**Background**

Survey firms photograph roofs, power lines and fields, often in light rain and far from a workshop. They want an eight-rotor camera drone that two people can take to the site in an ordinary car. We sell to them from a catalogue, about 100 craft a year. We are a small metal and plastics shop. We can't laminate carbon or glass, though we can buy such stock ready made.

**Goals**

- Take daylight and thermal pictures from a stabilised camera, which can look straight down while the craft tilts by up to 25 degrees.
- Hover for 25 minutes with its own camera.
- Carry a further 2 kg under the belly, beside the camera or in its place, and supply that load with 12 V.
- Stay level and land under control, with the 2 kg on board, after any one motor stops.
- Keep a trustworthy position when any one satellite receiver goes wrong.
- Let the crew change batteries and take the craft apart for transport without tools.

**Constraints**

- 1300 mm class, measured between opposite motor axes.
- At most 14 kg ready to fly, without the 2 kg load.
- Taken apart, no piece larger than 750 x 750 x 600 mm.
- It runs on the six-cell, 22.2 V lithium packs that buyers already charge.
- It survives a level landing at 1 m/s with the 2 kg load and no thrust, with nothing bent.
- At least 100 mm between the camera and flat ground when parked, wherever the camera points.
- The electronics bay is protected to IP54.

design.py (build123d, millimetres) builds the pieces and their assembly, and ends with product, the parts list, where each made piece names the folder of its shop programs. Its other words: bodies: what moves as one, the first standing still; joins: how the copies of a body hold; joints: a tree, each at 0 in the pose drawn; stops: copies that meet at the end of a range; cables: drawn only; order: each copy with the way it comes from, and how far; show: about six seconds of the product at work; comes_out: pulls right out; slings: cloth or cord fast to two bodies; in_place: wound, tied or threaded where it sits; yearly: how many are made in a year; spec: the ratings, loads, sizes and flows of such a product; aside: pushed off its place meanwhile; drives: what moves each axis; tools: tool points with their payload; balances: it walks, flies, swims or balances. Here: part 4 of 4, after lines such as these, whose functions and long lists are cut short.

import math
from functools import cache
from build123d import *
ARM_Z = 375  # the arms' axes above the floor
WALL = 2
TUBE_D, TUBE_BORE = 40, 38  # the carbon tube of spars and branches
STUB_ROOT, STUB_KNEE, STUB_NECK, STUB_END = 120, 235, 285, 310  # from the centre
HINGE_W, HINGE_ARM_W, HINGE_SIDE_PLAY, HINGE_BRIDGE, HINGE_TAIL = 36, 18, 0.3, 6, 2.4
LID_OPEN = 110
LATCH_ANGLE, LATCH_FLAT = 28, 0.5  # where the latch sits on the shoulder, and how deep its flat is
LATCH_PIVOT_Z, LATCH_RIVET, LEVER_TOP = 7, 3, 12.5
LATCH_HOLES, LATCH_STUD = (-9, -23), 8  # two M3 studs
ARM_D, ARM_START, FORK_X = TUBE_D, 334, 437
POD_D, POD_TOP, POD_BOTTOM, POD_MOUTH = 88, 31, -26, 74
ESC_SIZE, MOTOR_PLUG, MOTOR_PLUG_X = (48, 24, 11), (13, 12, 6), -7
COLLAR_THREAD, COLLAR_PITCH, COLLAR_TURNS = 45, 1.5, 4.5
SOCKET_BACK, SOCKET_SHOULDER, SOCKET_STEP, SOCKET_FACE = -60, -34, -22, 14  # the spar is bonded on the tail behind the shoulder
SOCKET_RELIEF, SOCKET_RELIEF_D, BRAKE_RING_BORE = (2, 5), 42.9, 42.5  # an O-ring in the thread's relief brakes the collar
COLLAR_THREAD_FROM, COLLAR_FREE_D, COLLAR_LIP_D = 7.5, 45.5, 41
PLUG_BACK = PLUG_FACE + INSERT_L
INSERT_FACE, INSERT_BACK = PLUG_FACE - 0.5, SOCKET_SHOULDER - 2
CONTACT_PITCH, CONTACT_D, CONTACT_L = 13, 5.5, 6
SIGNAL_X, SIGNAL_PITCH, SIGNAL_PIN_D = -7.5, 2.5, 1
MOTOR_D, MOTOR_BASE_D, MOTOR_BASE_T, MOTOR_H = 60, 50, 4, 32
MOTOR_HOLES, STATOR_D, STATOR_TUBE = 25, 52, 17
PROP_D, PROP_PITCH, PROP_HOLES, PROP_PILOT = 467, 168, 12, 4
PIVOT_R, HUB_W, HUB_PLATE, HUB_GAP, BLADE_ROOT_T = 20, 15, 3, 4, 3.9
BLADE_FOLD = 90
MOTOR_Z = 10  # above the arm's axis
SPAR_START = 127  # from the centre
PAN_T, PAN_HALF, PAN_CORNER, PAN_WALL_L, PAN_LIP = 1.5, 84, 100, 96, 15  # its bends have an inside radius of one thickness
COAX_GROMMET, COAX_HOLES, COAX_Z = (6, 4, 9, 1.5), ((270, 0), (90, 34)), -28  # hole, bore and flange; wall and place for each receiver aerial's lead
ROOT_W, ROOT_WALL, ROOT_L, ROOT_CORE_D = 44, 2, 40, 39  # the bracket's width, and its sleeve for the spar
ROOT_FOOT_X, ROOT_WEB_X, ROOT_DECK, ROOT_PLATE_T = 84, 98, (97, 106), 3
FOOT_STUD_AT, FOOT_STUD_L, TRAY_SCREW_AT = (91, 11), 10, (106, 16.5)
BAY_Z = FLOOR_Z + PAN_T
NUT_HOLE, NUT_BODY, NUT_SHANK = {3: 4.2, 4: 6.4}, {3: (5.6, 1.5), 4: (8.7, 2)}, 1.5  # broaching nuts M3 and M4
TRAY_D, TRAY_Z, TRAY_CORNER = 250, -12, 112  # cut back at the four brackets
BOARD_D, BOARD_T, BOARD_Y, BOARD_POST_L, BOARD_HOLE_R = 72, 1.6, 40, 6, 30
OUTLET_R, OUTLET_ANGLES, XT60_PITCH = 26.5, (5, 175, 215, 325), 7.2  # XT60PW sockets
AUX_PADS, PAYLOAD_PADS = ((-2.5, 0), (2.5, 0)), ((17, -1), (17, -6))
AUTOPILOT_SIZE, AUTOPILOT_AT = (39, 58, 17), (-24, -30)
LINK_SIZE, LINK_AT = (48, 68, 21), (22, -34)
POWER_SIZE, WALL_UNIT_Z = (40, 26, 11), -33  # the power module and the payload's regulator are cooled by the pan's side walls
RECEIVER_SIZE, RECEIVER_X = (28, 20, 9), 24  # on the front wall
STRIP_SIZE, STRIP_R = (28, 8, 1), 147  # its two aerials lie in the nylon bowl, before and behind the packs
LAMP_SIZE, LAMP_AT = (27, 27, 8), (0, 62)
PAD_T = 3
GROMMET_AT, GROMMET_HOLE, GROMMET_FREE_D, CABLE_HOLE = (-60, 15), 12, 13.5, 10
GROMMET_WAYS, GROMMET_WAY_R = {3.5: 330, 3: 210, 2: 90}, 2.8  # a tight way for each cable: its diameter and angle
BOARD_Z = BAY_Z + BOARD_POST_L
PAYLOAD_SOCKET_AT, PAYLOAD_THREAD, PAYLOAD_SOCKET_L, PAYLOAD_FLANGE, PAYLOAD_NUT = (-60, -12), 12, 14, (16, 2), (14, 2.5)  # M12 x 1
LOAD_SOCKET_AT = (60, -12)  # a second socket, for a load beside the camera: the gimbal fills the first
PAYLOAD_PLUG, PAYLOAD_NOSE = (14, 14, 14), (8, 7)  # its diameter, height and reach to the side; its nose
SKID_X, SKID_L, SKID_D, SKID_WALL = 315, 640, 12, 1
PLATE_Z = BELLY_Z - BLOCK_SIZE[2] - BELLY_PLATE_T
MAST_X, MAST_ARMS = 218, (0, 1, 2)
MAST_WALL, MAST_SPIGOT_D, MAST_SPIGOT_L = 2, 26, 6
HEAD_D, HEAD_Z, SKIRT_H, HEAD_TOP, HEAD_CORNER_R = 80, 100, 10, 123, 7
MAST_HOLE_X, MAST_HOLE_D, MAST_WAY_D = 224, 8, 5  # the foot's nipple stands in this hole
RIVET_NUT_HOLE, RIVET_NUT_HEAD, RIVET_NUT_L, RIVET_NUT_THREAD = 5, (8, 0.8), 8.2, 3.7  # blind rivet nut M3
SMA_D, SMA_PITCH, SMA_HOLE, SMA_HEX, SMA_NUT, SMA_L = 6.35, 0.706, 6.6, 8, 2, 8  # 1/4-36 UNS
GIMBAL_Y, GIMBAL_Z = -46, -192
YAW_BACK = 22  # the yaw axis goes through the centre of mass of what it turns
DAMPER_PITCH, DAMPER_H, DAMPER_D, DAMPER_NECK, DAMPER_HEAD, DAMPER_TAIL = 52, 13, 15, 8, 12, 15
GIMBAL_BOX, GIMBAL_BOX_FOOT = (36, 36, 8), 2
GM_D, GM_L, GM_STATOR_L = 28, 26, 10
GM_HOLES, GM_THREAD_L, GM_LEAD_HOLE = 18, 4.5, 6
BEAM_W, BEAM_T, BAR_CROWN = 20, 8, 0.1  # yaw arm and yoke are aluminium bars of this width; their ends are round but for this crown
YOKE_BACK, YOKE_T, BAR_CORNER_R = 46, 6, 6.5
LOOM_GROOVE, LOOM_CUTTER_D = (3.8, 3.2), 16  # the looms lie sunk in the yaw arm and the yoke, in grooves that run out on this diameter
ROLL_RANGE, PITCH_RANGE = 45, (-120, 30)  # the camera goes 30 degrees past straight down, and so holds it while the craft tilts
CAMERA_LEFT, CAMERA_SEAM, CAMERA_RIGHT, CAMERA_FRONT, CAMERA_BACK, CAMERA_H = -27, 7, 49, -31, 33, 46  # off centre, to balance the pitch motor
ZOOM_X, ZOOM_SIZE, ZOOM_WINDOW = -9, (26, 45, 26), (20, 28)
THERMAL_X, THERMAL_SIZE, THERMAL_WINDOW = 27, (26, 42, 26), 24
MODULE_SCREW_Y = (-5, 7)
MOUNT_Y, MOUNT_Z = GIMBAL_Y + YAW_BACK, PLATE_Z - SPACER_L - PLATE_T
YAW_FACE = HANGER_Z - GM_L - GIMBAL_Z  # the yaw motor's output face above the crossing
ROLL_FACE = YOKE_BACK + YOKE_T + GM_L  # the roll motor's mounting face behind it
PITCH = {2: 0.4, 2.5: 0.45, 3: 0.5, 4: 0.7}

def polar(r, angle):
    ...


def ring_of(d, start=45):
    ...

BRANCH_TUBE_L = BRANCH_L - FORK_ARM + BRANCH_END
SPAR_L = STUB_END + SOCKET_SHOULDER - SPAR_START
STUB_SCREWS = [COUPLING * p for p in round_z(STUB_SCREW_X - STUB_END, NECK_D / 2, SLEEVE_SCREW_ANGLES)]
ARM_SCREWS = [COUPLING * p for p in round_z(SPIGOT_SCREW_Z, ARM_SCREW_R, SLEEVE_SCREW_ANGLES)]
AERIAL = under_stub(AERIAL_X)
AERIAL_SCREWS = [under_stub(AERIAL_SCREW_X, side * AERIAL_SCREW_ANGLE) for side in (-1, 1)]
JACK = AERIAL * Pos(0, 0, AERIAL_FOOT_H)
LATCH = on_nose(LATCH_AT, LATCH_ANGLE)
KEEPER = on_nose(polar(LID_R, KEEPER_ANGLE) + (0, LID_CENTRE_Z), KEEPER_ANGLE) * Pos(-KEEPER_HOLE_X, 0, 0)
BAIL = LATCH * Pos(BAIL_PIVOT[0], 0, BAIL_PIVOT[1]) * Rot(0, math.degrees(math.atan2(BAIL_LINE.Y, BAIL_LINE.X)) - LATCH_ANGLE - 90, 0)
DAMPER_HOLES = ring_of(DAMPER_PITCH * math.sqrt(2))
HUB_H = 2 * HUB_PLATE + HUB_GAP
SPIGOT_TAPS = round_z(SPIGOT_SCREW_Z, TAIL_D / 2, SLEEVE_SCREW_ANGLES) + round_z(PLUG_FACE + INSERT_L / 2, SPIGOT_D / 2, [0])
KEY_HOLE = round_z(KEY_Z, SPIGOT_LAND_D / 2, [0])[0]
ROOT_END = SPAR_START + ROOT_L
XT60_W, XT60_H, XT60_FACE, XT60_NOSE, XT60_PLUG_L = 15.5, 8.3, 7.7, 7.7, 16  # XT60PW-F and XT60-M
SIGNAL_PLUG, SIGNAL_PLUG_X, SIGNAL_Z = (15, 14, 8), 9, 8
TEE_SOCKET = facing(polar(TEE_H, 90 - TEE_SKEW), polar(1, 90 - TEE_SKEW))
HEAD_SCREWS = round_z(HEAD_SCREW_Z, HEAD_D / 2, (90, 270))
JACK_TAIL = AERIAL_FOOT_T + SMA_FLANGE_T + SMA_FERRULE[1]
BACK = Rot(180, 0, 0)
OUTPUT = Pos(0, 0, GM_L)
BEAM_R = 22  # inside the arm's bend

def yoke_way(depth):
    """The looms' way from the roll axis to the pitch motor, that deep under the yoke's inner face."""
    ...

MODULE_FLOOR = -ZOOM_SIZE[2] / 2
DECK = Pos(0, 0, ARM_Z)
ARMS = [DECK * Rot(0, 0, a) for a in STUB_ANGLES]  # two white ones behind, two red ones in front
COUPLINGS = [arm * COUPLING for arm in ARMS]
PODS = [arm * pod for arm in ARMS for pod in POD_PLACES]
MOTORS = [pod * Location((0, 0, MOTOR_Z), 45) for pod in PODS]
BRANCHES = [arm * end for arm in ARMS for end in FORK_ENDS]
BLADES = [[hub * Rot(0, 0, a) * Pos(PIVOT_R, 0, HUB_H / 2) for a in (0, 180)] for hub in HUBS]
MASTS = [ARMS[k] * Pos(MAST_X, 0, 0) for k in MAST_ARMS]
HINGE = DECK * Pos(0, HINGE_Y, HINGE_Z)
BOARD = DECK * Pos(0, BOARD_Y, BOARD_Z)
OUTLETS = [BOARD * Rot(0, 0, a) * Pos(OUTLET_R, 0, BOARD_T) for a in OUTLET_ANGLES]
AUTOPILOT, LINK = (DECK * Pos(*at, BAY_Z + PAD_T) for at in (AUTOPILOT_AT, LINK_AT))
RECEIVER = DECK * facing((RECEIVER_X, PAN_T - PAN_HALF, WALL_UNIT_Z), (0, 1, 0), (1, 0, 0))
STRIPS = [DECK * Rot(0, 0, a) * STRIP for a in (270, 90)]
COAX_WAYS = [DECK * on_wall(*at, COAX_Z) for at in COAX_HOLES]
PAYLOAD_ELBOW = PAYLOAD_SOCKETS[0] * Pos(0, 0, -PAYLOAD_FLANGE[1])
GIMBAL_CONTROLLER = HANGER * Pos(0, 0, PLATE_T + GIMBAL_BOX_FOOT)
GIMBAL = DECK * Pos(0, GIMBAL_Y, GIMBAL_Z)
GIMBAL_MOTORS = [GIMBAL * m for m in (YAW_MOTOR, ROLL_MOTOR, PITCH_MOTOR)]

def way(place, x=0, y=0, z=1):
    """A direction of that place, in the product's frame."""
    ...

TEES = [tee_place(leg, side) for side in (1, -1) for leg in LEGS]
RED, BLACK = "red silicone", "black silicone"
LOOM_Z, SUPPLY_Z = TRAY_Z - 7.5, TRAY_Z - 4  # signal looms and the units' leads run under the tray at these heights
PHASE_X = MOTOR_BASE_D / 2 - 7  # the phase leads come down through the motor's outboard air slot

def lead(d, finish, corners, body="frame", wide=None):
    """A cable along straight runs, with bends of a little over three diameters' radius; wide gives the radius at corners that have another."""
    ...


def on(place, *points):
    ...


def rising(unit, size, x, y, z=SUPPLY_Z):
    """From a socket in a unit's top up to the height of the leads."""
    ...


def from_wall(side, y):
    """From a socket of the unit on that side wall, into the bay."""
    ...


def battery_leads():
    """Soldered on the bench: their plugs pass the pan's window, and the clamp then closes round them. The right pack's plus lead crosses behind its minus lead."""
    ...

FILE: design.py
def stub_leads():
    """Power and signals run through the brackets' windows and inside the spars; the GNSS leads run over the spars."""
    leads, back, tail, window = [], STUB_END + INSERT_BACK, XT60_FACE + XT60_PLUG_L, ROOT_WEB_X - 2
    for k, (arm, outlet) in enumerate(zip(ARMS, OUTLETS)):
        side, in_front = 1 if k % 2 else -1, k > 1  # this side of the bracket is clear of the packs' corners
        for finish, pole in ((RED, 1), (BLACK, -1)):
            x, y, contact = pole * XT60_PITCH / 2, pole * 2.5, pole * CONTACT_PITCH / 2
            out = on(outlet, (tail, x, XT60_H / 2), (tail + (14 if in_front else 10), x, XT60_H / 2)) + on(arm, (76, y, -36)) * in_front
            leads.append(lead(4.5, finish, out + on(arm, (window, y, -31), (SPAR_START + 4, y, -10), (200, contact, 0), (back, contact, 0))))
        x, y, front = (SIGNAL_PLUG_X if k in (0, 3) else -SIGNAL_PLUG_X) + (-2 if in_front else 2), -side * 8, -AUTOPILOT_SIZE[1] / 2 - SIGNAL_PLUG[1] + 5
        start = on(AUTOPILOT, (x, front, SIGNAL_Z), (x, front - 10, SIGNAL_Z), (x, front - 10, LOOM_Z - BAY_Z - PAD_T)) + on(DECK, (-side * 50, -46, LOOM_Z)) * (not in_front)
        leads.append(lead(3, "orange plastic", start + on(arm, (80, y, LOOM_Z), (TRAY_CORNER, y, LOOM_Z), (SPAR_START + 4, y, -12), (200, 0, SIGNAL_X), (back, 0, SIGNAL_X))))
        if k in MAST_ARMS:
            y, up, over = side * 8, TRAY_CORNER + 6, ROOT_W / 2 + 2
            leads.append(lead(3, BLACK, rising(AUTOPILOT, AUTOPILOT_SIZE, 12 - 8 * k, 22 - 26 * in_front, LOOM_Z)
                              + on(arm, (80, y, LOOM_Z), (up, y, LOOM_Z), (up, y, over), (ROOT_END, y, over), (MAST_HOLE_X, 0, over), (MAST_HOLE_X, 0, HEAD_Z + MAST_WALL))))
    under_spar = on(AERIAL, (0, 0, -WALL - 3))[0]
    return leads + [lead(2, BLACK, rising(LINK, LINK_SIZE, 18, 29) + on(ARMS[0], (66, 9, SUPPLY_Z), (window, 9, -34), (ROOT_END, 0, -26), (200, 0, -26), tuple(under_spar))
                         + on(ARMS[0] * JACK, (0, 0, -JACK_TAIL)))]


def bay_leads():
    pads = lambda pad: on(BOARD, (*pad, BOARD_T), (*pad, SUPPLY_Z - BOARD_Z))
    way_at = lambda d: Vector(GROMMET_AT) + polar(GROMMET_WAY_R, GROMMET_WAYS[d])
    through = lambda d, top, z: on(DECK * Pos(way_at(d)), (0, 0, top), (0, 0, z))
    socket_z, wall_z = PLATE_Z + PAYLOAD_SOCKET_L - 4, WALL_UNIT_Z + POWER_SIZE[1] / 2 - 3
    socket = lambda d: on(DECK, (way_at(d).X, PAYLOAD_SOCKET_AT[1] + PAYLOAD_THREAD / 2 - 0.5, socket_z))
    receiver = lambda x: on(RECEIVER, (x, -RECEIVER_SIZE[1] / 2, RECEIVER_SIZE[2] / 2), (x, WALL_UNIT_Z - SUPPLY_Z, RECEIVER_SIZE[2] / 2))
    strip = lambda k: on(STRIPS[k], (3 - STRIP_SIZE[0] / 2, 0, 8), (3 - STRIP_SIZE[0] / 2, 0, STRIP_SIZE[2]))
    front, loop_y, elbow_z = RECEIVER_SIZE[2] / 2 + PAN_T - PAN_HALF, 36, -PAYLOAD_PLUG[1] / 2
    return [
        *[lead(2, finish, pads(pad) + from_wall(1, y)[::-1]) for finish, pad, y in zip((RED, BLACK), AUX_PADS, (12, 16))],
        *[lead(2.5, finish, pads(pad) + from_wall(-1, y)[::-1]) for finish, pad, y in zip((RED, BLACK), PAYLOAD_PADS, (4, 0))],
        lead(3, BLACK, from_wall(1, 0) + rising(AUTOPILOT, AUTOPILOT_SIZE, 14, 14)[::-1]),
        lead(2, BLACK, from_wall(-1, -12) + rising(AUTOPILOT, AUTOPILOT_SIZE, -14, 8)[::-1]),
        lead(2.5, BLACK, from_wall(1, -14) + rising(LINK, LINK_SIZE, 18, 2)[::-1]),
        *[lead(1.5, finish, receiver(x) + rising(AUTOPILOT, AUTOPILOT_SIZE, 14 + x, -6)[::-1]) for finish, x in ((BLACK, -2), (RED, 0), ("orange plastic", 2))],
        lead(2, BLACK, rising(LINK, LINK_SIZE, -12, -22) + rising(AUTOPILOT, AUTOPILOT_SIZE, 12, -22)[::-1]),
        lead(1.5, BLACK, on(DECK, (RECEIVER_X - RECEIVER_SIZE[0] / 2, front + 3, COAX_Z)) + on(COAX_WAYS[0], (0, 0, -PAN_HALF - front - 3), (0, 0, 16)) + strip(0)),
        lead(1.5, BLACK, receiver(-8) + on(COAX_WAYS[1], (0, SUPPLY_Z - COAX_Z, -30), (0, 0, -14), (0, 0, 20)) + on(DECK, (0, 116, -36)) + strip(1)),
        lead(3.5, BLACK, from_wall(-1, way_at(3.5).Y)[:1] + through(3.5, wall_z, socket_z) + socket(3.5)),
        # From the gimbal's socket on to the load's, between belly and belly plate
        lead(3.5, BLACK, on(DECK, *[(x + side * (PAYLOAD_THREAD / 2 - 0.5), y, socket_z) for (x, y), side in ((PAYLOAD_SOCKET_AT, 1), (LOAD_SOCKET_AT, -1))])),
        lead(3, BLACK, rising(LINK, LINK_SIZE, -18, 29) + through(3, SUPPLY_Z, socket_z) + socket(3)),
        lead(2, BLACK, rising(AUTOPILOT, AUTOPILOT_SIZE, -14, 24) + through(2, SUPPLY_Z, PLATE_Z - 5) + on(DECK, (-35, LAMP_AT[1], PLATE_Z - 5), (-LAMP_SIZE[0] / 2, LAMP_AT[1], PLATE_Z - 5))),
        # The gimbal's one lead crosses the dampers in a slack loop.
        lead(4, BLACK, on(PAYLOAD_ELBOW, (0, PAYLOAD_PLUG[2], elbow_z), (0, loop_y - PAYLOAD_SOCKET_AT[1], elbow_z))
             + on(GIMBAL_CONTROLLER, (0, loop_y - MOUNT_Y, GIMBAL_BOX[2] / 2), (0, GIMBAL_BOX[1] / 2, GIMBAL_BOX[2] / 2)), wide={1: 25, 2: 25}),
    ]


def arm_leads():
    """Their slack lets the cover down far enough to pull the motor's plug."""
    leads, start, top = [], STUB_END + PLUG_BACK, POD_BOTTOM + ESC_SIZE[2]
    for k, pod in enumerate(PODS):
        arm, side = ARMS[k // 2], 1 if k % 2 else -1
        for d, finish, y, z, lane in ((3.6, RED, CONTACT_PITCH / 2, 1.9 * side, (4.5, -3.5)), (3.6, BLACK, -CONTACT_PITCH / 2, 1.9 * side, (-4.5, -3.5)), (2, "orange plastic", 1.2 * side, SIGNAL_X, (0, -8))):
            waves = [(-220 + 35 * n, lane[0], 12 if n % 2 else -12) for n in range(4)]
            leads.append(lead(d, finish, on(arm, (start, y, z), (FORK_X - side * y / 2, y, z)) + on(pod, (-255, y, z), *waves, (-70, *lane), (8, *lane), (8, lane[0], top))))
        for n, finish in enumerate((RED, BLACK, "blue silicone")):
            step, z = 3.3 * (1 - n), POD_BOTTOM + ESC_SIZE[2] / 2
            x, y, level = MOTOR_PLUG_X - step, 31 + step, step - 3
            leads.append(lead(3, finish, on(pod, (PHASE_X, step, MOTOR_Z + 6.5), (PHASE_X, step, level), (PHASE_X, y, level), (x, y, z), (x, (ESC_SIZE[1] + MOTOR_PLUG[1]) / 2, z))))
    return leads


def gimbal_leads():
    """Two looms side by side from slip ring to slip ring: supply and phases, and their returns with the signals."""
    sunk, leads = LOOM_GROOVE[1] / 2, []
    top, back, (_, corner, end) = YAW_FACE - sunk, ROLL_FACE + BEAM_T - sunk, yoke_way(sunk)
    for finish, s in ((BLACK, -0.8), ("grey silicone", 0.8)):
        leads += [
            lead(1.5, finish, on(GIMBAL_CONTROLLER, (s, 0, 0)) + on(GIMBAL_MOTORS[0], (s, 0, 0))),  # both float on the hanger
            lead(1.5, finish, on(GIMBAL, (s, YAW_BACK + 1.5, YAW_FACE), (s, YAW_BACK + 5, top), (s, back, top), (s, back, 0), (s, ROLL_FACE, 0)), "yaw arm", {2: BEAM_R + BEAM_T - sunk}),
            lead(1.5, finish, on(GIMBAL, (0, YOKE_BACK + YOKE_T, s), (0, corner.Y, s), (corner.X, corner.Y, s), (end.X + 1, end.Y + 1, s), (end.X + 1, GM_D / 2, s)), "yoke"),
            lead(1.5, finish, on(GIMBAL, (CAMERA_LEFT, 0, s), (ZOOM_X - ZOOM_SIZE[0] / 2, 0, s)), "camera"),
            lead(1.5, finish, on(GIMBAL, (ZOOM_X + ZOOM_SIZE[0] / 2, 5, s), (THERMAL_X - THERMAL_SIZE[0] / 2, 5, s)), "camera"),
        ]
    return leads


# ---- Product
def copies(name, count, group=0):
    """The names of the group-th run of that many copies."""
    return [f"{name}-{group * count + k + 1}" for k in range(count)]


def one(name, k=0):
    return f"{name}-{k + 1}"


def listed(vector):
    return [round(v, 4) for v in vector]


def thread(place, d, length, male=False, pitch=None):
    """From the place's origin down its z."""
    return {"male": male, "d": d, "pitch": pitch or PITCH[d], "from": listed(place.position), "to": listed((place * Pos(0, 0, -length)).position)}


def made(name, material, finish, **more):
    return {"folder": name, "material": material, "finish": finish, **more}


def bought(name, material, finish, grams, **more):
    return {"bought": name, "material": material, "finish": finish, "grams": grams, **more}


def standard(size, finish="stainless steel"):
    return {"bought": size, "finish": finish}


def blackened(size):
    return {**standard(size, "blackened steel"), "material": "stainless steel 304"}


def broaching_nut(d, grams):
    high = NUT_BODY[d][1]
    return bought(f"broaching nut M{d} for laminate, knurled shank", "stainless steel 304", "stainless steel", grams, threads=[thread(Pos(0, 0, high), d, high + NUT_SHANK)])


def carbon_tube(length, finish, more=""):
    return bought(f"roll-wrapped carbon fibre tube {TUBE_D} x {TUBE_BORE}, plies at 0 and 45 degrees, glass veil against the metal, cut to {length:.0f}{more}", "carbon fibre", finish, round(0.19 * length))


def hinge(name, on_body, moves, place, axis=(0, 0, 1), **more):
    return {"name": name, "type": "hinge", "on": on_body, "moves": moves, "at": listed(place.position), "axis": listed(way(place, *axis)), **more}


def put(names, place=DECK, direction=(0, 0, 1), travel=60, **more):
    return {"put": [names] if isinstance(names, str) else names, "from": listed(way(place, *direction)), "travel": travel, **more}


def each(names, places, travel=25):
    """Screws and pins, one after the other along their own axes."""
    return [put(name, place, travel=travel) for name, place in zip(names, places)]


def led(name, place, *moves):
    return {"put": [name], "path": [listed(way(place, *move)) for move in moves]}


def group(name, first, *steps):
    return {"group": name, "steps": [{"put": [first] if isinstance(first, str) else first}, *steps]}


BELOW = (0, 0, -1)
WHITE, RED_PAINT, DARK = "#f4f6f8 paint", "#d41630 paint", "#1c1d20 plastic"
LAMINATE, ALLOY, HARD_ALLOY, SHEET, CAST = "phenolic laminate", "aluminium 6061-T6", "aluminium 7075-T6", "aluminium 5052-H32", "aluminium A356"
MOTOR = "brushless outrunner motor 5210, 320 KV, 6S, 25 A, 550 W, closed top"
PROPELLER = "folding propeller 18.4 x 6.6, carbon-filled polymer, with friction washers"
GIMBAL_MOTOR = "brushless gimbal motor 2208, 12 V, 0.08 N m, with magnetic encoder and slip ring"
LATCH_NAME = "stainless draw latch 60 x 22, wire bail, two M3 studs, 500 N"
ARM_NAMES, BRANCH_NAMES, BOWL_NAMES, TOP_NAMES = (copies(f"White {part}", count) + copies(f"Red {part}", count) for part, count in (("arm", 2), ("branch", 4), ("pod bowl", 4), ("pod top", 4)))
BLADE_NAMES = [copies("Anticlockwise blade" if k % 2 else "Clockwise blade", 2, k // 2) for k in range(8)]
SPIN = [1 if k % 2 else -1 for k in range(8)]
GIMBAL_AXES = ("gimbal yaw", "gimbal roll", "gimbal pitch")


def arm_steps(k):
    c, steps = COUPLINGS[k], []
    for n in (2 * k, 2 * k + 1):
        steps += [
            put(BRANCH_NAMES[n], BRANCHES[n]),
            put(one("Motor seat", n), BRANCHES[n]),
            put(copies("Branch pin", 2, n), direction=BELOW),
            put(BOWL_NAMES[n], direction=BELOW),
            put(TOP_NAMES[n]),
            put([one(part, n) for part in ("Motor base", "Motor stator", "Motor bell", "Motor cap")] + copies("Motor bearing", 2, n)),
            put(copies("Motor screw", 4, n), direction=BELOW),
            group(f"cover {n + 1}", one("Pod cover", n), put(one("Speed controller", n)), put(one("Motor plug", n), PODS[n], (0, 1, 0))),
            put(f"@cover {n + 1}", direction=BELOW),
            put(copies("Cover screw", 4, n), direction=BELOW),
        ]
    return [
        group(f"arm {k + 1}", ARM_NAMES[k],
              put(one("Collar", k), c, BELOW),
              group(f"spigot {k + 1}", one("Spigot", k), put(one("Key pin", k), c * KEY_HOLE), put(one("O-ring", k), c, BELOW), put(one("Plug insert", k), c, BELOW), put(one("Spigot set screw", k), c * SPIGOT_TAPS[-1])),
              put(f"@spigot {k + 1}", c, BELOW, 90),
              *each(copies("Arm screw", 4, k), [ARMS[k] * p for p in ARM_SCREWS]),
              *steps),
        put(f"@arm {k + 1}", c, travel=90),
    ]


def socket_steps(k):
    c = COUPLINGS[k]
    return [
        group(f"socket {k + 1}", one("Socket", k), put(one("Collar brake ring", k), c), put(one("Stub spar", k), c, BELOW)),
        put(f"@socket {k + 1}", c, travel=200),
        *each(copies("Stub screw", 4, k), [ARMS[k] * p for p in STUB_SCREWS]),
        put(one("Socket insert", k), c),
        put(copies("Insert screw", 2, k), c),
    ]


def mast_steps(k):
    return [
        put(one("Mast foot", k)),
        {"put": [one("Mast band", k)], "in_place": "threaded"},
        group(f"antenna {k + 1}", one("Mast", k), put(one("GNSS receiver", k)), put(one("Antenna cap", k)), *each(copies("Cap screw", 2, k), [MASTS[k] * p for p in HEAD_SCREWS])),
        put(f"@antenna {k + 1}"),
    ]


product = {
    "name": "Survey octocopter 1300",
    "yearly": 100,
    # Screws in metal are fitted with threadlock, which also seals those that pass through the shell; those in plastics have lock nuts or cut their own thread.
    "pieces": {
        "Body": made("body", "PA6", WHITE, inside="#26282b plastic"),
        "Floor plate": made("floor_plate", SHEET, "aluminium"),
        "Lip nut": standard("CLINCH M3"),
        "Foot stud": standard("STUD M4x10"),
        "Root bracket": made("root_bracket", CAST, "aluminium"),
        "Foot nut": standard("ISO10511 M4"),
        "Wing screw": standard("ISO10642 M3x8"),
        "Stub spar": carbon_tube(SPAR_L, DARK),
        "Tray": made("tray", LAMINATE, DARK),
        "Tray screw": standard("ISO7380 M3x8"),
        "Tray pad": bought("adhesive anti-slip rubber pad 40 x 30 x 2", "rubber", "black rubber", 2.5),
        "Lead clamp": made("lead_clamp", "PA12", DARK),
        "Lead clamp bar": made("lead_clamp_bar", "PA12", DARK),
        "Lead clamp screw": standard("TAPPING 2.9x19"),
        "Coax grommet": bought("rubber grommet for a 6 mm hole, 6 x 4, 1.5 mm panel", "rubber", "black rubber", 0.2, flexible=True),
        "Lid": made("lid", "PC", WHITE),
        "Lid ring": made("lid_ring", ALLOY, "aluminium"),
        "Coaming": made("coaming", LAMINATE, DARK),
        "Lid gasket": made("lid_gasket", "foam", "#d8dadc rubber"),  # extra-soft silicone foam, 10 kPa at this squeeze
        "Hinge fork": made("hinge_fork", ALLOY, "aluminium"),
        "Hinge arm": made("hinge_arm", ALLOY, "aluminium"),
        "Hinge pin": bought("slotted spring pin ISO 8752 2.5 x 30, stainless", "stainless steel 301", "stainless steel", 0.7, flexible=True),
        "Hinge screw": standard("ISO10642 M3x12"),
        "Lid stay": bought("braided aramid cord 2 mm, 2 kN, knotted at both ends", "fabric", "#303236 fabric", 1.5, flexible=True),
        "Lid screw": standard("ISO10642 M3x8"),
        "Latch base": bought(LATCH_NAME, "stainless steel 304", "stainless steel", 6, threads=[thread(Pos(x, 0, 0), 3, LATCH_STUD, True) for x in LATCH_HOLES]),
        "Latch lever": bought(LATCH_NAME, "stainless steel 304", "stainless steel", 7),
        "Latch bail": bought(LATCH_NAME, "stainless steel 304", "stainless steel", 3),
        "Keeper": bought("stainless keeper for draw latch 60, 22 wide", "stainless steel 304", "stainless steel", 2.5),
        "Keeper screw": standard("ISO7380 M3x8"),
        "Sealing washer": standard("NYLON M3", "#eeeeea plastic"),
        "Lock nut": standard("ISO10511 M3"),
        "White arm": made("arm", CAST, WHITE),
        "Red arm": made("arm", CAST, RED_PAINT),
        "White branch": carbon_tube(BRANCH_TUBE_L, WHITE, " and drilled"),
        "Red branch": carbon_tube(BRANCH_TUBE_L, RED_PAINT, " and drilled"),
        "Branch pin": bought("pin 3 x 5, knurled over half its length", "stainless steel 304", "stainless steel", 0.3),
        "White pod bowl": made("pod_bowl", "ABS", WHITE),
        "Red pod bowl": made("pod_bowl", "ABS", RED_PAINT),
        "White pod top": made("pod_top", "ABS", WHITE),
        "Red pod top": made("pod_top", "ABS", RED_PAINT),
        "Socket": made("socket", ALLOY, "black anodised", threads=[thread(Pos(0, 0, SOCKET_FACE), COLLAR_THREAD, SOCKET_FACE - SOCKET_RELIEF[1], True, COLLAR_PITCH)]),
        "Spigot": made("spigot", ALLOY, "black anodised"),
        "Collar": made("collar", ALLOY, "black anodised", threads=[thread(Pos(0, 0, SOCKET_FACE), COLLAR_THREAD, SOCKET_FACE - COLLAR_THREAD_FROM, False, COLLAR_PITCH)]),
        "O-ring": standard("ORING 33x1.5", "black rubber"),
        "Collar brake ring": standard("ORING 42.5x1.5", "black rubber"),
        "Key pin": bought("pin 5 x 6, knurled over half its length", "stainless steel 304", "stainless steel", 0.9),
        "Socket insert": bought("connector socket insert with breather hole, 2 floating contacts of 60 A and 6 for signals", "PA6-GF30", DARK, 17),
        "Plug insert": bought("connector plug insert, 2 contacts of 60 A and 6 for signals", "PA6-GF30", DARK, 15),
        "Insert screw": standard("ISO4762 M2.5x8"),
        "Spigot set screw": standard("ISO4026 M3x4"),
        "Stub screw": blackened("ISO7380 M3x5"),
        "Arm screw": blackened("ISO7380 M3x5"),
        "Motor seat": made("motor_seat", CAST, "aluminium"),
        "Pod cover": made("pod_cover", SHEET, "black anodised"),
        "Cover screw": blackened("TAPPING 2.9x9.5"),
        "Speed controller": bought("brushless speed controller 40 A, 6S, current limit set to 25 A, with telemetry, potted to IP67, on thermal tape", "aluminium", "#303236 plastic", 30),
        "Motor plug": bought("sealed motor plug, 3 poles of 30 A, keyed", "PA6", "#e8b818 plastic", 2),
        "Motor base": bought(MOTOR, "aluminium", "black anodised", 22, threads=[thread(Pos(p) * BACK, 3, MOTOR_BASE_T) for p in ring_of(MOTOR_HOLES, 0)]),
        "Motor stator": bought(MOTOR, "copper on silicon steel", "copper", 94),
        "Motor bearing": bought(MOTOR, "steel", "steel", 2.7),
        "Motor bell": bought(MOTOR, "steel and magnets", "#141416 paint", 56),
        "Motor cap": bought(MOTOR, "aluminium", "aluminium", 22, threads=[thread(Pos(side * PROP_HOLES / 2, 0, MOTOR_H), 3, 5) for side in (-1, 1)]),
        "Motor screw": standard("ISO4762 M3x6"),
        "Propeller hub": bought(PROPELLER, "aluminium", "black anodised", 10, threads=[thread(Pos(side * PIVOT_R, 0, HUB_PLATE), 3, HUB_PLATE) for side in (-1, 1)]),
        "Clockwise blade": bought(PROPELLER, "carbon-filled PA6", "#3b4049 plastic", 14),
        "Anticlockwise blade": bought(PROPELLER, "carbon-filled PA6", "#3b4049 plastic", 14),
        "Blade bolt": bought(PROPELLER, "stainless steel 304", "stainless steel", 0.7, threads=[thread(Pos(0, 0, -HUB_PLATE), 3, HUB_H - HUB_PLATE, True)]),
        "Propeller screw": blackened("ISO4762 M3x10"),
        "Belly plate": made("belly_plate", LAMINATE, DARK),
        "Mount nut": broaching_nut(3, 0.3),
        "Payload nut": broaching_nut(4, 1),
        "Payload socket": bought("panel socket M12 x 1, push-pull, keyed, 2 contacts of 10 A and 6 for signals, IP67", "PA6-GF30", DARK, 4,
                                 threads=[thread(Pos(0, 0, PAYLOAD_SOCKET_L / 2), PAYLOAD_THREAD, PAYLOAD_SOCKET_L / 2, True, 1)]),
        "Payload socket nut": bought("panel nut M12 x 1", "brass", "nickel", 1.2, threads=[thread(BACK, PAYLOAD_THREAD, PAYLOAD_NUT[1], False, 1)]),
        "Payload plug": bought("elbow plug, push-pull, keyed, 2 contacts of 10 A and 6 for signals, IP67", "PA6-GF30", DARK, 5),
        "Leg block": made("leg_block", ALLOY, "black anodised"),
        "Leg": made("leg", HARD_ALLOY, "#17181a paint"),
        "Leg spacer": bought("aluminium round spacer M4 x 3, plain, outside 8", "aluminium", "aluminium", 0.3),
        "Leg nut": standard("CLINCH M4"),
        "Leg washer": standard("ISO7089 M4"),
        "Leg bolt": standard("ISO7380 M4x35"),
        "Skid tee": made("skid_tee", ALLOY, "aluminium"),
        "Tee set screw": standard("ISO4026 M3x3"),
        "Skid": made("skid", HARD_ALLOY, "black anodised"),
        "Red sleeve": made("skid_sleeve", "foam", "#d8364a rubber"),
        "Black sleeve": made("skid_sleeve", "foam", "#2c2d30 rubber"),
        "Skid plug": bought("ribbed plug for tube 12 x 1", "LDPE", DARK, 0.3),
        "Mast foot": made("mast_foot", "PA12", "#a9b0b8 paint"),
        "Mast band": bought("stainless ball-lock cable tie 12 x 0.4 x 300", "stainless steel 304", "stainless steel", 9, flexible=True),
        "Mast": made("mast", "PA12", WHITE),
        "GNSS receiver": bought("GNSS receiver with compass, serial and I2C, 5 V 0.5 W", "ABS", DARK, 38),
        "Antenna cap": made("antenna_cap", "PA12", WHITE),
        "Cap screw": blackened("TAPPING 2.2x6.5"),
        "Aerial rivet nut": bought("blind rivet nut M3, flat head, sheet 0.5-2, steel", "zinc steel", "zinc steel", 0.9, threads=[thread(Pos(0, 0, RIVET_NUT_THREAD - RIVET_NUT_L), 3, RIVET_NUT_THREAD)]),
        "Aerial foot": made("aerial_foot", "PA12", "#1c1d20 paint"),
        "Aerial screw": blackened("ISO7380 M3x12"),
        "Aerial jack": bought("SMA bulkhead jack, 1/4-36, with sealed hexagon flange, on a 2 mm lead with MMCX plug", "brass", "gold", 4, threads=[thread(Pos(0, 0, SMA_L), SMA_D, SMA_L, True, SMA_PITCH)]),
        "Jack nut": bought("SMA panel nut, 1/4-36", "brass", "gold", 0.4, threads=[thread(BACK, SMA_D, SMA_NUT, False, SMA_PITCH)]),
        "Aerial": bought("stub antenna 2.4 GHz, with SMA plug", "ABS", DARK, 16, threads=[thread(BACK, SMA_D, 7, False, SMA_PITCH)]),
        "Board post": bought("bonded board post M3 x 6", "aluminium", "aluminium", 0.6, threads=[thread(Pos(0, 0, BOARD_POST_L), 3, BOARD_POST_L - 0.8)]),
        "Power board": made("power_board", "FR4", "#15171a plastic"),
        "Board screw": standard("ISO7380 M3x6"),
        "Arm outlet": bought("XT60PW-F board socket, 60 A", "PA6", "#e8b818 plastic", 4),
        "Arm plug": bought("XT60-M cable plug, 60 A", "PA6", "#e8b818 plastic", 4),
        "Foam pad": bought("adhesive damping foam pad 20 x 44 x 3", "foam", "#55585c rubber", 0.5),
        "Flight controller": bought("flight controller, 8 outputs, three GNSS ports with serial and I2C lines of their own, two cushioned inertial sensors and barometer, 5 V 4 W", "aluminium", "aluminium", 46),
        "Signal plug": bought("signal plug, 12 ways, keyed", "PA6", DARK, 3),
        "Video link": bought("video and data link, air unit, 2.4 GHz, 12 V 8 W, with fan", "aluminium", "aluminium", 70),
        "Power module": bought("power module, 6S in, 5 V 3 A and 12 V 3 A out, with voltage sensor", "aluminium", "aluminium", 28),

        "Payload regulator": bought("regulator, 6S in, 12 V 8 A and 5 V 3 A out, each with its own current limit", "aluminium", "aluminium", 32),
        "Radio receiver": bought("radio receiver with two aerial inputs, S-Bus, 5 V 0.3 W", "ABS", DARK, 8),
        "Receiver aerial": bought("adhesive strip aerial 28 x 8, on 1.5 coax", "FR4", DARK, 1),
        "Status lamp": bought("status lamp module, CAN, 5 V 1 W", "PC", "#e6e8ea plastic", 12),
        "Grommet": bought("split cable seal, ways of 3.5, 3 and 2, for a 12 hole in a 2 mm panel", "rubber", "black rubber", 1),
        "Vent": bought("adhesive vent 16, water-repellent mesh", "PET", DARK, 0.1),
        "Battery": bought("lithium polymer pack 6S 22.2 V 16 Ah 15 C, with protection board, 120 A fuse, thermistor and XT90-S socket", "lithium polymer", "#2a2c30 plastic", 1900),
        "Battery pad": bought("adhesive foam pad 160 x 50 x 2", "foam", "#55585c rubber", 2),
        "Battery plug": bought("XT90 cable plug, 90 A, 120 A for 10 s", "PA6", "#e8b818 plastic", 8),
        "Battery strap": bought("hook-and-loop strap 20 x 560", "fabric", "#b02020 fabric", 12, flexible=True),
        "Gimbal mount": made("gimbal_mount", LAMINATE, DARK),
        "Mount spacer": bought("aluminium round spacer M3 x 4, plain, outside 6", "aluminium", "black anodised", 0.2),
        "Mount screw": blackened("ISO7380 M3x12"),
        "Gimbal controller": bought("gimbal controller, three axes, 12 V 1.5 A a motor", "aluminium", "black anodised", 18),
        "Damper": bought("silicone damping ball 15 x 13", "silicone", "black rubber", 2),
        "Safety pin": bought("anti-drop pin 3 x 35 for damping balls", "aluminium", "black anodised", 1),
        "Safety washer": bought("push-on retaining washer 3 x 10", "stainless steel 301", "blackened steel", 0.2),
        "Gimbal hanger": made("gimbal_hanger", LAMINATE, DARK),
        "Gimbal stator": bought(GIMBAL_MOTOR, "aluminium and copper", "black anodised", 30, threads=[thread(Pos(p) * BACK, 2.5, GM_THREAD_L) for p in ring_of(GM_HOLES)]),
        "Gimbal rotor": bought(GIMBAL_MOTOR, "aluminium and steel", "black anodised", 18, threads=[thread(OUTPUT * Pos(p), 2.5, GM_THREAD_L) for p in ring_of(GM_HOLES)]),
        "Yaw arm": made("yaw_arm", ALLOY, "black anodised"),
        "Yoke": made("yoke", ALLOY, "black anodised"),
        "Loom bush": bought("silicone sleeve 6 x 4, cut to 2.8", "silicone", "black rubber", 0.1),
        "Short gimbal screw": blackened("ISO7380 M2.5x5"),
        "Long gimbal screw": blackened("ISO7380 M2.5x12"),
        "Yoke screw": blackened("ISO7380 M2.5x10"),
        "Camera left shell": made("camera_left", "PA12", "#2b2b2f paint"),
        "Camera right shell": made("camera_right", "PA12", "#2b2b2f paint"),
        "Shell screw": blackened("TAPPING 2.2x9.5"),
        "Zoom camera": bought("zoom camera block 10x, with inertial sensor, 12 V 2 W", "aluminium and glass", DARK, 55, threads=[thread(Pos(0, y, MODULE_FLOOR) * BACK, 2, 4) for y in MODULE_SCREW_Y]),
        "Thermal camera": bought("thermal camera core 640 x 512 with lens, 12 V 1.5 W", "aluminium", DARK, 50, threads=[thread(Pos(0, y, MODULE_FLOOR) * BACK, 2, 4) for y in MODULE_SCREW_Y]),
        "Module screw": blackened("ISO4762 M2x8"),
        "Zoom window": bought("coated glass window 20 x 28 x 1", "glass", "#10141a plastic", 1.4),
        "Thermal window": bought("germanium window 24 x 1.2", "glass", "gold", 2.9),
        "Idler insert": standard("INSERT M3x6", "brass"),
        "Idler spacer": bought("stainless spacer 5 x 3.2 x 2", "stainless steel 304", "stainless steel", 0.2),
        "Idler outer ring": standard("BEARING 623"),
        "Idler inner ring": standard("BEARING 623"),
        "Idler screw": blackened("ISO4762 M3x10"),
    },
    "bodies": {
        "frame": ["Body-1"],  # the arms, locked by their collars, count as frame; they pull out of their sockets once the collars are undone
        **{f"rotor {k + 1}": [one(part, k) for part in ("Motor bell", "Motor cap", "Propeller hub")] + copies("Blade bolt", 2, k) + copies("Propeller screw", 2, k) for k in range(8)},
        **{f"blade {k + 1}{letter}": [blade] for k in range(8) for letter, blade in zip("ab", BLADE_NAMES[k])},
        **{f"collar {k + 1}": [one("Collar", k)] for k in range(4)},
        "lid": ["Lid-1", "Lid ring-1", "Hinge arm-1", "Keeper-1", *copies("Lid screw", 2), *copies("Keeper screw", 2), *copies("Sealing washer", 2, 2), *copies("Lock nut", 2, 2)],
        "lever": ["Latch lever-1"],
        "bail": ["Latch bail-1"],
        "yaw arm": ["Gimbal rotor-1", "Yaw arm-1", "Loom bush-1", "Gimbal stator-2", *copies("Long gimbal screw", 8)],
        "yoke": ["Gimbal rotor-2", "Yoke-1", "Loom bush-2", "Gimbal stator-3", "Idler outer ring-1", *copies("Yoke screw", 8)],
        "camera": ["Gimbal rotor-3", "Camera left shell-1", "Camera right shell-1", "Zoom camera-1", "Thermal camera-1", "Zoom window-1", "Thermal window-1",
                   "Idler insert-1", "Idler spacer-1", "Idler inner ring-1", "Idler screw-1", *copies("Short gimbal screw", 4, 1), *copies("Shell screw", 3), *copies("Module screw", 4)],
    },
    "joins": [
        # Bonded with epoxy in jigs, metal and carbon on abraded faces; no nylon lies between a motor and the frame
        *[[one("Root bracket", k), "Floor plate-1", "glue"] for k in range(4)],
        *[[one("Stub spar", k), one(part, k), "glue"] for k in range(4) for part in ("Root bracket", "Socket")],
        *[[one("Spigot", k), ARM_NAMES[k], "glue"] for k in range(4)],
        *[[BRANCH_NAMES[k], part, "glue"] for k in range(8) for part in (ARM_NAMES[k // 2], one("Motor seat", k), BOWL_NAMES[k], TOP_NAMES[k])],
        *[[bowl, top, "glue"] for bowl, top in zip(BOWL_NAMES, TOP_NAMES)],
        *[[one("Leg", k % 2), one("Skid tee", k), "glue"] for k in range(4)],
        *[[one("Mast", k), one("Mast foot", k), "glue"] for k in range(3)],
        *[[post, "Floor plate-1", "glue"] for post in copies("Board post", 4)],
        ["Zoom window-1", "Camera left shell-1", "glue"],
        ["Thermal window-1", "Camera right shell-1", "glue"],
        ["Idler outer ring-1", "Yoke-1", "glue"],
        # Bedded on primer in elastic polyurethane, which follows the plastics' swelling and fills what a moulded wall leaves
        *[[part, "Body-1", "glue"] for part in ["Coaming-1", *copies("Socket", 4), *copies("Leg spacer", 8)]],
        ["Lid ring-1", "Lid-1", "glue"],
        # Bedded in sealant, which also fills the cable's way in each foot; it is set screws and bands that hold them
        *[[one("Plug insert", k), one("Spigot", k), "glue"] for k in range(4)],
        *[[foot, "Body-1", "glue"] for foot in copies("Mast foot", 3)],
        # Held by adhesive tape, and peeled off to be changed
        ["Lid gasket-1", "Coaming-1", "glue"],
        *[[part, "Body-1", "glue"] for part in ["Vent-1", *copies("Receiver aerial", 2)]],
        ["Battery pad-1", "Battery-1", "glue"],
        *[[part, "Tray-1", "glue"] for part in copies("Tray pad", 4)],
        *[[one("Speed controller", k), one("Pod cover", k), "glue"] for k in range(8)],
        *[[one("GNSS receiver", k), one("Mast", k), "glue"] for k in range(3)],
        *[[part, "Floor plate-1", "glue"] for part in [*copies("Foam pad", 2), "Power module-1", "Payload regulator-1", "Radio receiver-1"]],
        ["Flight controller-1", "Foam pad-1", "glue"],
        ["Video link-1", "Foam pad-2", "glue"],
        ["Status lamp-1", "Belly plate-1", "glue"],
        ["Gimbal controller-1", "Gimbal hanger-1", "glue"],
        # Pressed: each grips by a knurl, by ribs or by its own spring
        *[[nut, "Belly plate-1", "press"] for nut in copies("Mount nut", 4) + copies("Payload nut", 4)],
        *[[part, "Floor plate-1", "press"] for part in copies("Leg nut", 8) + copies("Lip nut", 16) + copies("Foot stud", 8)],
        *[[one("Safety pin", k), one(part, k), "press"] for k in range(4) for part in ("Damper", "Safety washer")],
        *[[one("Key pin", k), one("Spigot", k), "press"] for k in range(4)],
        *[[pin, part, "press"] for k in range(8) for pin, part in zip(copies("Branch pin", 2, k), (ARM_NAMES[k // 2], one("Motor seat", k)))],  # while the epoxy is wet
        ["Hinge pin-1", "Hinge fork-1", "press"],
        *[[one("Skid plug", k), one("Skid", k % 2), "press"] for k in range(4)],
        *[[one(sleeve_name, k), one("Skid", k), "press"] for sleeve_name in ("Red sleeve", "Black sleeve") for k in range(2)],
        *[[bush, part, "press"] for bush, part in zip(copies("Loom bush", 2), ("Yaw arm-1", "Yoke-1"))],
        ["Idler insert-1", "Camera right shell-1", "press"],  # melted in
        *[[nut, "Body-1", "crimp"] for nut in copies("Aerial rivet nut", 2)],  # set from outside
        # Plugs hold by their sprung contacts and catches, and come off by hand
        *[[one("Arm plug", k), one("Arm outlet", k), "press"] for k in range(4)],
        *[[plug, "Flight controller-1", "press"] for plug in copies("Signal plug", 2)],
        *[[one("Battery plug", k), one("Battery", k), "press"] for k in range(2)],
        *[[one("Motor plug", k), one("Speed controller", k), "press"] for k in range(8)],
        ["Payload plug-1", "Payload socket-1", "press"],
        # The bands close with a ball lock, and the straps with hooks and loops
        *[[one("Mast band", k), part, "tie"] for k in range(3) for part in ("Body-1", one("Mast foot", k))],
        *[[strap, part, "tie"] for strap in copies("Battery strap", 2) for part in ("Tray-1", *copies("Battery", 2))],
        *[[stay, part, "tie"] for stay in copies("Lid stay", 2) for part in ("Tray-1", "Lid ring-1")],
        *[[one("Arm outlet", k), "Power board-1", "solder"] for k in range(4)],
        ["Grommet-1", "Body-1", "snap"],
        *[[grommet, "Floor plate-1", "snap"] for grommet in copies("Coax grommet", 2)],
        *[[damper, plate, "snap"] for damper in copies("Damper", 4) for plate in ("Gimbal mount-1", "Gimbal hanger-1")],  # pulled through by their tails; the gimbal floats on them
    ],
    "joints": [
        *[hinge(f"rotor {k + 1}", "frame", f"rotor {k + 1}", MOTORS[k]) for k in range(8)],
        # Each blade is held by friction washers between it and the hub, which are not drawn
        *[hinge(f"fold {k + 1}{letter}", f"rotor {k + 1}", f"blade {k + 1}{letter}", place, range=[-BLADE_FOLD, BLADE_FOLD], holds_by=[one("Propeller hub", k), blade])
          for k in range(8) for letter, place, blade in zip("ab", BLADES[k], BLADE_NAMES[k])],
        *[{**hinge(f"collar {k + 1}", "frame", f"collar {k + 1}", COUPLINGS[k], range=[0, 360 * COLLAR_TURNS], holds_by=[one("Collar brake ring", k), one("Collar", k)]),
           "type": "screw", "pitch": COLLAR_PITCH, "comes_out": True} for k in range(4)],
        # Shut, the gasket's pull keeps the lever past centre and the bail tight; only the open latch hangs loose
        hinge("latch", "frame", "lever", DECK * LATCH * Pos(0, 0, LATCH_PIVOT_Z), (0, 1, 0), range=[0, 130], holds_by="hand", after={"bail": 130}),
        hinge("bail", "lever", "bail", DECK * BAIL, (0, -1, 0), slack=True),
        hinge("lid", "frame", "lid", HINGE, (-1, 0, 0), range=[0, LID_OPEN], holds_by="hand", after={"latch": 90, "bail": 160}),
        hinge("gimbal yaw", "frame", "yaw arm", GIMBAL * Pos(0, YAW_BACK, 0), range=[-150, 150]),
        hinge("gimbal roll", "yaw arm", "yoke", GIMBAL, (0, 1, 0), range=[-ROLL_RANGE, ROLL_RANGE]),
        hinge("gimbal pitch", "yoke", "camera", GIMBAL, (-1, 0, 0), range=list(PITCH_RANGE)),
    ],
    # The stays end the lid's swing at 108 degrees; the hinge's own stop only backs them up
    "stops": [{"joint": "lid", "at": LID_OPEN, "between": ["Hinge arm-1", "Hinge fork-1"]},
              *[{"joint": "gimbal roll", "at": side * ROLL_RANGE, "between": ["Yoke-1", "Yaw arm-1"]} for side in (-1, 1)],
              *[{"joint": "gimbal pitch", "at": end, "between": ["Camera right shell-1", "Yoke-1"]} for end in PITCH_RANGE]],
    "slings": [[stay, "frame", "lid"] for stay in copies("Lid stay", 2)],
    "drives": [
        *[{"joint": f"rotor {k + 1}", "by": [one("Motor stator", k), one("Motor bell", k)], "rated": 0.45, "peak": 0.72, "speed": 36000} for k in range(8)],
        *[{"joint": axis, "by": [one("Gimbal stator", k), one("Gimbal rotor", k)], "rated": 0.05, "peak": 0.08, "speed": 120} for k, axis in enumerate(GIMBAL_AXES)],
    ],
    "tools": [{"on": "Belly plate-1", "at": [0, 0, ARM_Z + PLATE_Z], "payload_kg": 2},
              {"on": "Camera left shell-1", "at": [ZOOM_X, GIMBAL_Y + CAMERA_FRONT, ARM_Z + GIMBAL_Z], "payload_kg": 0}],
    "balances": True,
    "cables": battery_leads() + stub_leads() + bay_leads() + arm_leads() + gimbal_leads(),
    "order": [
        {"put": ["Body-1"]},
        put(["Latch base-1", "Latch lever-1", "Latch bail-1"], DECK * LATCH),
        *[led(name, DECK * LATCH, (0, 0, -70), (200 * math.cos(math.radians(LATCH_ANGLE)), 0, 200 * math.sin(math.radians(LATCH_ANGLE)))) for name in copies("Sealing washer", 2, 1) + copies("Lock nut", 2, 1)],
        put("Hinge fork-1"),
        put(copies("Hinge screw", 2)),
        *[led(name, DECK, (0, 0, -8), (0, -40, 0), (0, 0, 60)) for name in copies("Sealing washer", 2) + copies("Lock nut", 2)],
        *each(copies("Aerial rivet nut", 2), [ARMS[0] * p for p in AERIAL_SCREWS]),
        put(["Grommet-1", "Vent-1", *copies("Leg spacer", 8)], direction=BELOW),
        *[led(one("Receiver aerial", k), DECK, (0, 0, 20), (0, side * 60, 0), (0, 0, 130)) for k, side in enumerate((1, -1))],
        group("floor", "Floor plate-1", put(copies("Leg nut", 8)), put(copies("Lip nut", 16) + copies("Foot stud", 8), direction=BELOW), *each(copies("Coax grommet", 2), COAX_WAYS)),
        put("@floor", travel=130),
        *[led(one("Root bracket", k), ARMS[k], (0, 0, FOOT_STUD_L - 1), (-45, 0, 0), (0, 0, 130)) for k in range(4)],
        put(copies("Foot nut", 8) + copies("Wing screw", 16), travel=130),
        *[step for k in range(4) for step in socket_steps(k)],
        group("aerial foot", "Aerial foot-1", put("Aerial jack-1", ARMS[0] * AERIAL, BELOW), put("Jack nut-1", ARMS[0] * AERIAL)),
        put("@aerial foot", ARMS[0] * AERIAL),
        *each(copies("Aerial screw", 2), [ARMS[0] * p for p in AERIAL_SCREWS]),
        put("Aerial-1", ARMS[0] * AERIAL),
        put(copies("Leg block", 4), direction=BELOW),
        put(copies("Leg", 2), direction=BELOW),
        put(copies("Leg block", 4, 1), direction=BELOW, travel=320),
        group("belly", "Belly plate-1", put(copies("Mount nut", 4) + copies("Payload nut", 4)), put(copies("Payload socket", 2), direction=BELOW), put(copies("Payload socket nut", 2))),
        put("@belly", direction=BELOW, travel=320),
        put(copies("Leg washer", 8), direction=BELOW, travel=320),
        put(copies("Leg bolt", 8), direction=BELOW, travel=320),
        *[put(one("Skid tee", k), TEES[k] * TEE_SOCKET, BELOW) for k in range(4)],
        put(copies("Skid", 2), direction=(0, -1, 0), travel=SKID_L),
        *each(copies("Tee set screw", 4), TEES),
        put(copies("Red sleeve", 2), direction=(0, -1, 0), travel=220),
        put(copies("Black sleeve", 2), direction=(0, 1, 0), travel=220),
        *[put(copies("Skid plug", 2, k), direction=(0, side, 0)) for k, side in enumerate((-1, 1))],
        put("Status lamp-1", direction=BELOW, travel=320),
        put([*copies("Board post", 4), *copies("Foam pad", 2), "Power module-1", "Payload regulator-1", "Radio receiver-1"], travel=130),
        group("board", "Power board-1", put(copies("Arm outlet", 4))),
        put("@board", travel=130),
        put(copies("Board screw", 4), travel=130),
        *[led(name, DECK, (0, 22, 0), (0, 0, 130)) for name in ("Lead clamp bar-1", "Lead clamp-1")],
        put(copies("Lead clamp screw", 2), travel=130),
        *[led(one("Arm plug", k), OUTLETS[k], (10, 0, 0), (0, 0, 130)) for k in range(4)],
        put(["Flight controller-1", "Video link-1"], travel=130),
        *[led(name, DECK, (0, -8, 0), (0, 0, 130)) for name in copies("Signal plug", 2)],
        *[step for k in range(3) for step in mast_steps(k)],
        group("tray", "Tray-1", put(copies("Tray pad", 4))),
        put("@tray", travel=100),
        put(copies("Tray screw", 4), travel=100),
        # The straps are threaded before the tray is screwed down, and the packs go in last of all, through the open lid
        group("pack", "Battery-1", put("Battery pad-1", direction=(1, 0, 0))),
        put("@pack", travel=100),
        put("Battery-2", travel=100),
        {"put": copies("Battery strap", 2), "in_place": "threaded"},
        *[led(name, DECK, (0, 10, 0), (0, 0, 60)) for name in copies("Battery plug", 2)],
        put("Coaming-1"),
        put("Lid gasket-1"),
        group("lid", "Lid ring-1",
              group("dome", "Lid-1", put("Keeper-1", DECK * KEEPER), put(copies("Keeper screw", 2), DECK * KEEPER),
                    put(copies("Sealing washer", 2, 2), DECK * KEEPER, BELOW), put(copies("Lock nut", 2, 2), DECK * KEEPER, BELOW)),
              put("@dome", travel=100), put("Hinge arm-1", direction=BELOW), put(copies("Lid screw", 2), direction=BELOW)),
        {**led("@lid", DECK, (0, 0, 20), (0, -20, 0), (0, 0, 100)), "aside": {"Latch bail-1": [0, -60, 0]}},
        led("Hinge pin-1", DECK, (HINGE_W + 5, 0, 0), (0, 0, 100)),
        {"put": copies("Lid stay", 2), "in_place": "tied"},  # knotted with the lid open
        group("mount", "Gimbal mount-1", put(copies("Damper", 4), direction=BELOW), put(copies("Safety pin", 4))),
        put(copies("Mount spacer", 4), direction=BELOW, travel=320),
        put("@mount", direction=BELOW, travel=320),
        put(copies("Mount screw", 4), direction=BELOW, travel=320),
        group("gimbal", "Gimbal hanger-1",
              put(["Gimbal stator-1", "Gimbal rotor-1"], direction=BELOW), put(copies("Short gimbal screw", 4)), put("Gimbal controller-1"),
              put("Yaw arm-1", direction=BELOW), put(copies("Long gimbal screw", 4), direction=BELOW), put("Loom bush-1", direction=(0, 1, 0)),
              put(["Gimbal stator-2", "Gimbal rotor-2"], direction=(0, -1, 0)), put(copies("Long gimbal screw", 4, 1), direction=(0, 1, 0)),
              put("Yoke-1", direction=(0, -1, 0)), put(copies("Yoke screw", 4), direction=(0, -1, 0)), put("Loom bush-2", direction=(0, -1, 0)),
              group("camera", "Camera left shell-1",
                    put(["Gimbal stator-3", "Gimbal rotor-3"], direction=(-1, 0, 0)), put(copies("Short gimbal screw", 4, 1), direction=(1, 0, 0)),
                    put("Zoom camera-1", direction=(1, 0, 0)), put(copies("Module screw", 2), direction=BELOW), put("Zoom window-1", direction=(0, -1, 0)),
                    group("thermal half", "Camera right shell-1", put("Thermal camera-1", direction=(-1, 0, 0)), put(copies("Module screw", 2, 1), direction=BELOW),
                          put("Thermal window-1", direction=(0, -1, 0)), put("Idler insert-1", direction=(1, 0, 0))),
                    put("@thermal half", direction=(1, 0, 0)), put(copies("Shell screw", 3), direction=(1, 0, 0))),
              put("@camera", direction=(0, -1, 0), travel=100), put(copies("Yoke screw", 4, 1), direction=(-1, 0, 0)),
              *[put(part, direction=(1, 0, 0)) for part in ("Idler spacer-1", ["Idler outer ring-1", "Idler inner ring-1"], "Idler screw-1")]),
        put("@gimbal", direction=BELOW, travel=300),
        *[led(one("Safety washer", k), DECK, (0, 0, 2 - DAMPER_TAIL), tuple(3 * DAMPER_HOLES[k])) for k in range(4)],
        put("Payload plug-1", direction=BELOW, travel=320),
        *[step for k in range(4) for step in arm_steps(k)],
        *[put([one("Propeller hub", k), *BLADE_NAMES[k], *copies("Blade bolt", 2, k)]) for k in range(8)],
        put(copies("Propeller screw", 16)),
    ],
    "show": [
        {"move": {f"rotor {k + 1}": SPIN[k] * 1080 * n for k in range(8)} | dict(zip(GIMBAL_AXES, pose)), "seconds": 1.5, "steady": True}
        for n, pose in enumerate(((0, 0, -90), (80, 20, -45), (-80, -20, -45), (0, 0, 0)), 1)
    ],
    # IP54 is the closed bay's rating; the pods are open to the rain and drain, with coated windings and potted speed controllers
    "spec": {"grams": 10600, "volts": 22.2, "watts": 1300, "run_hours": 0.42, "ip": 54,
             # One of each like place: a rotor's full thrust, a landing at 1 m/s with the payload and the thrust cut, and the batteries and the payload at 2 g
             "loads": [{"on": part, "newtons": newtons, "way": [0, 0, up]} for part, newtons, up in (("Motor seat-1", 30, 1), ("Skid tee-1", 220, 1), ("Tray-1", 75, -1), ("Belly plate-1", 40, -1))]},
}
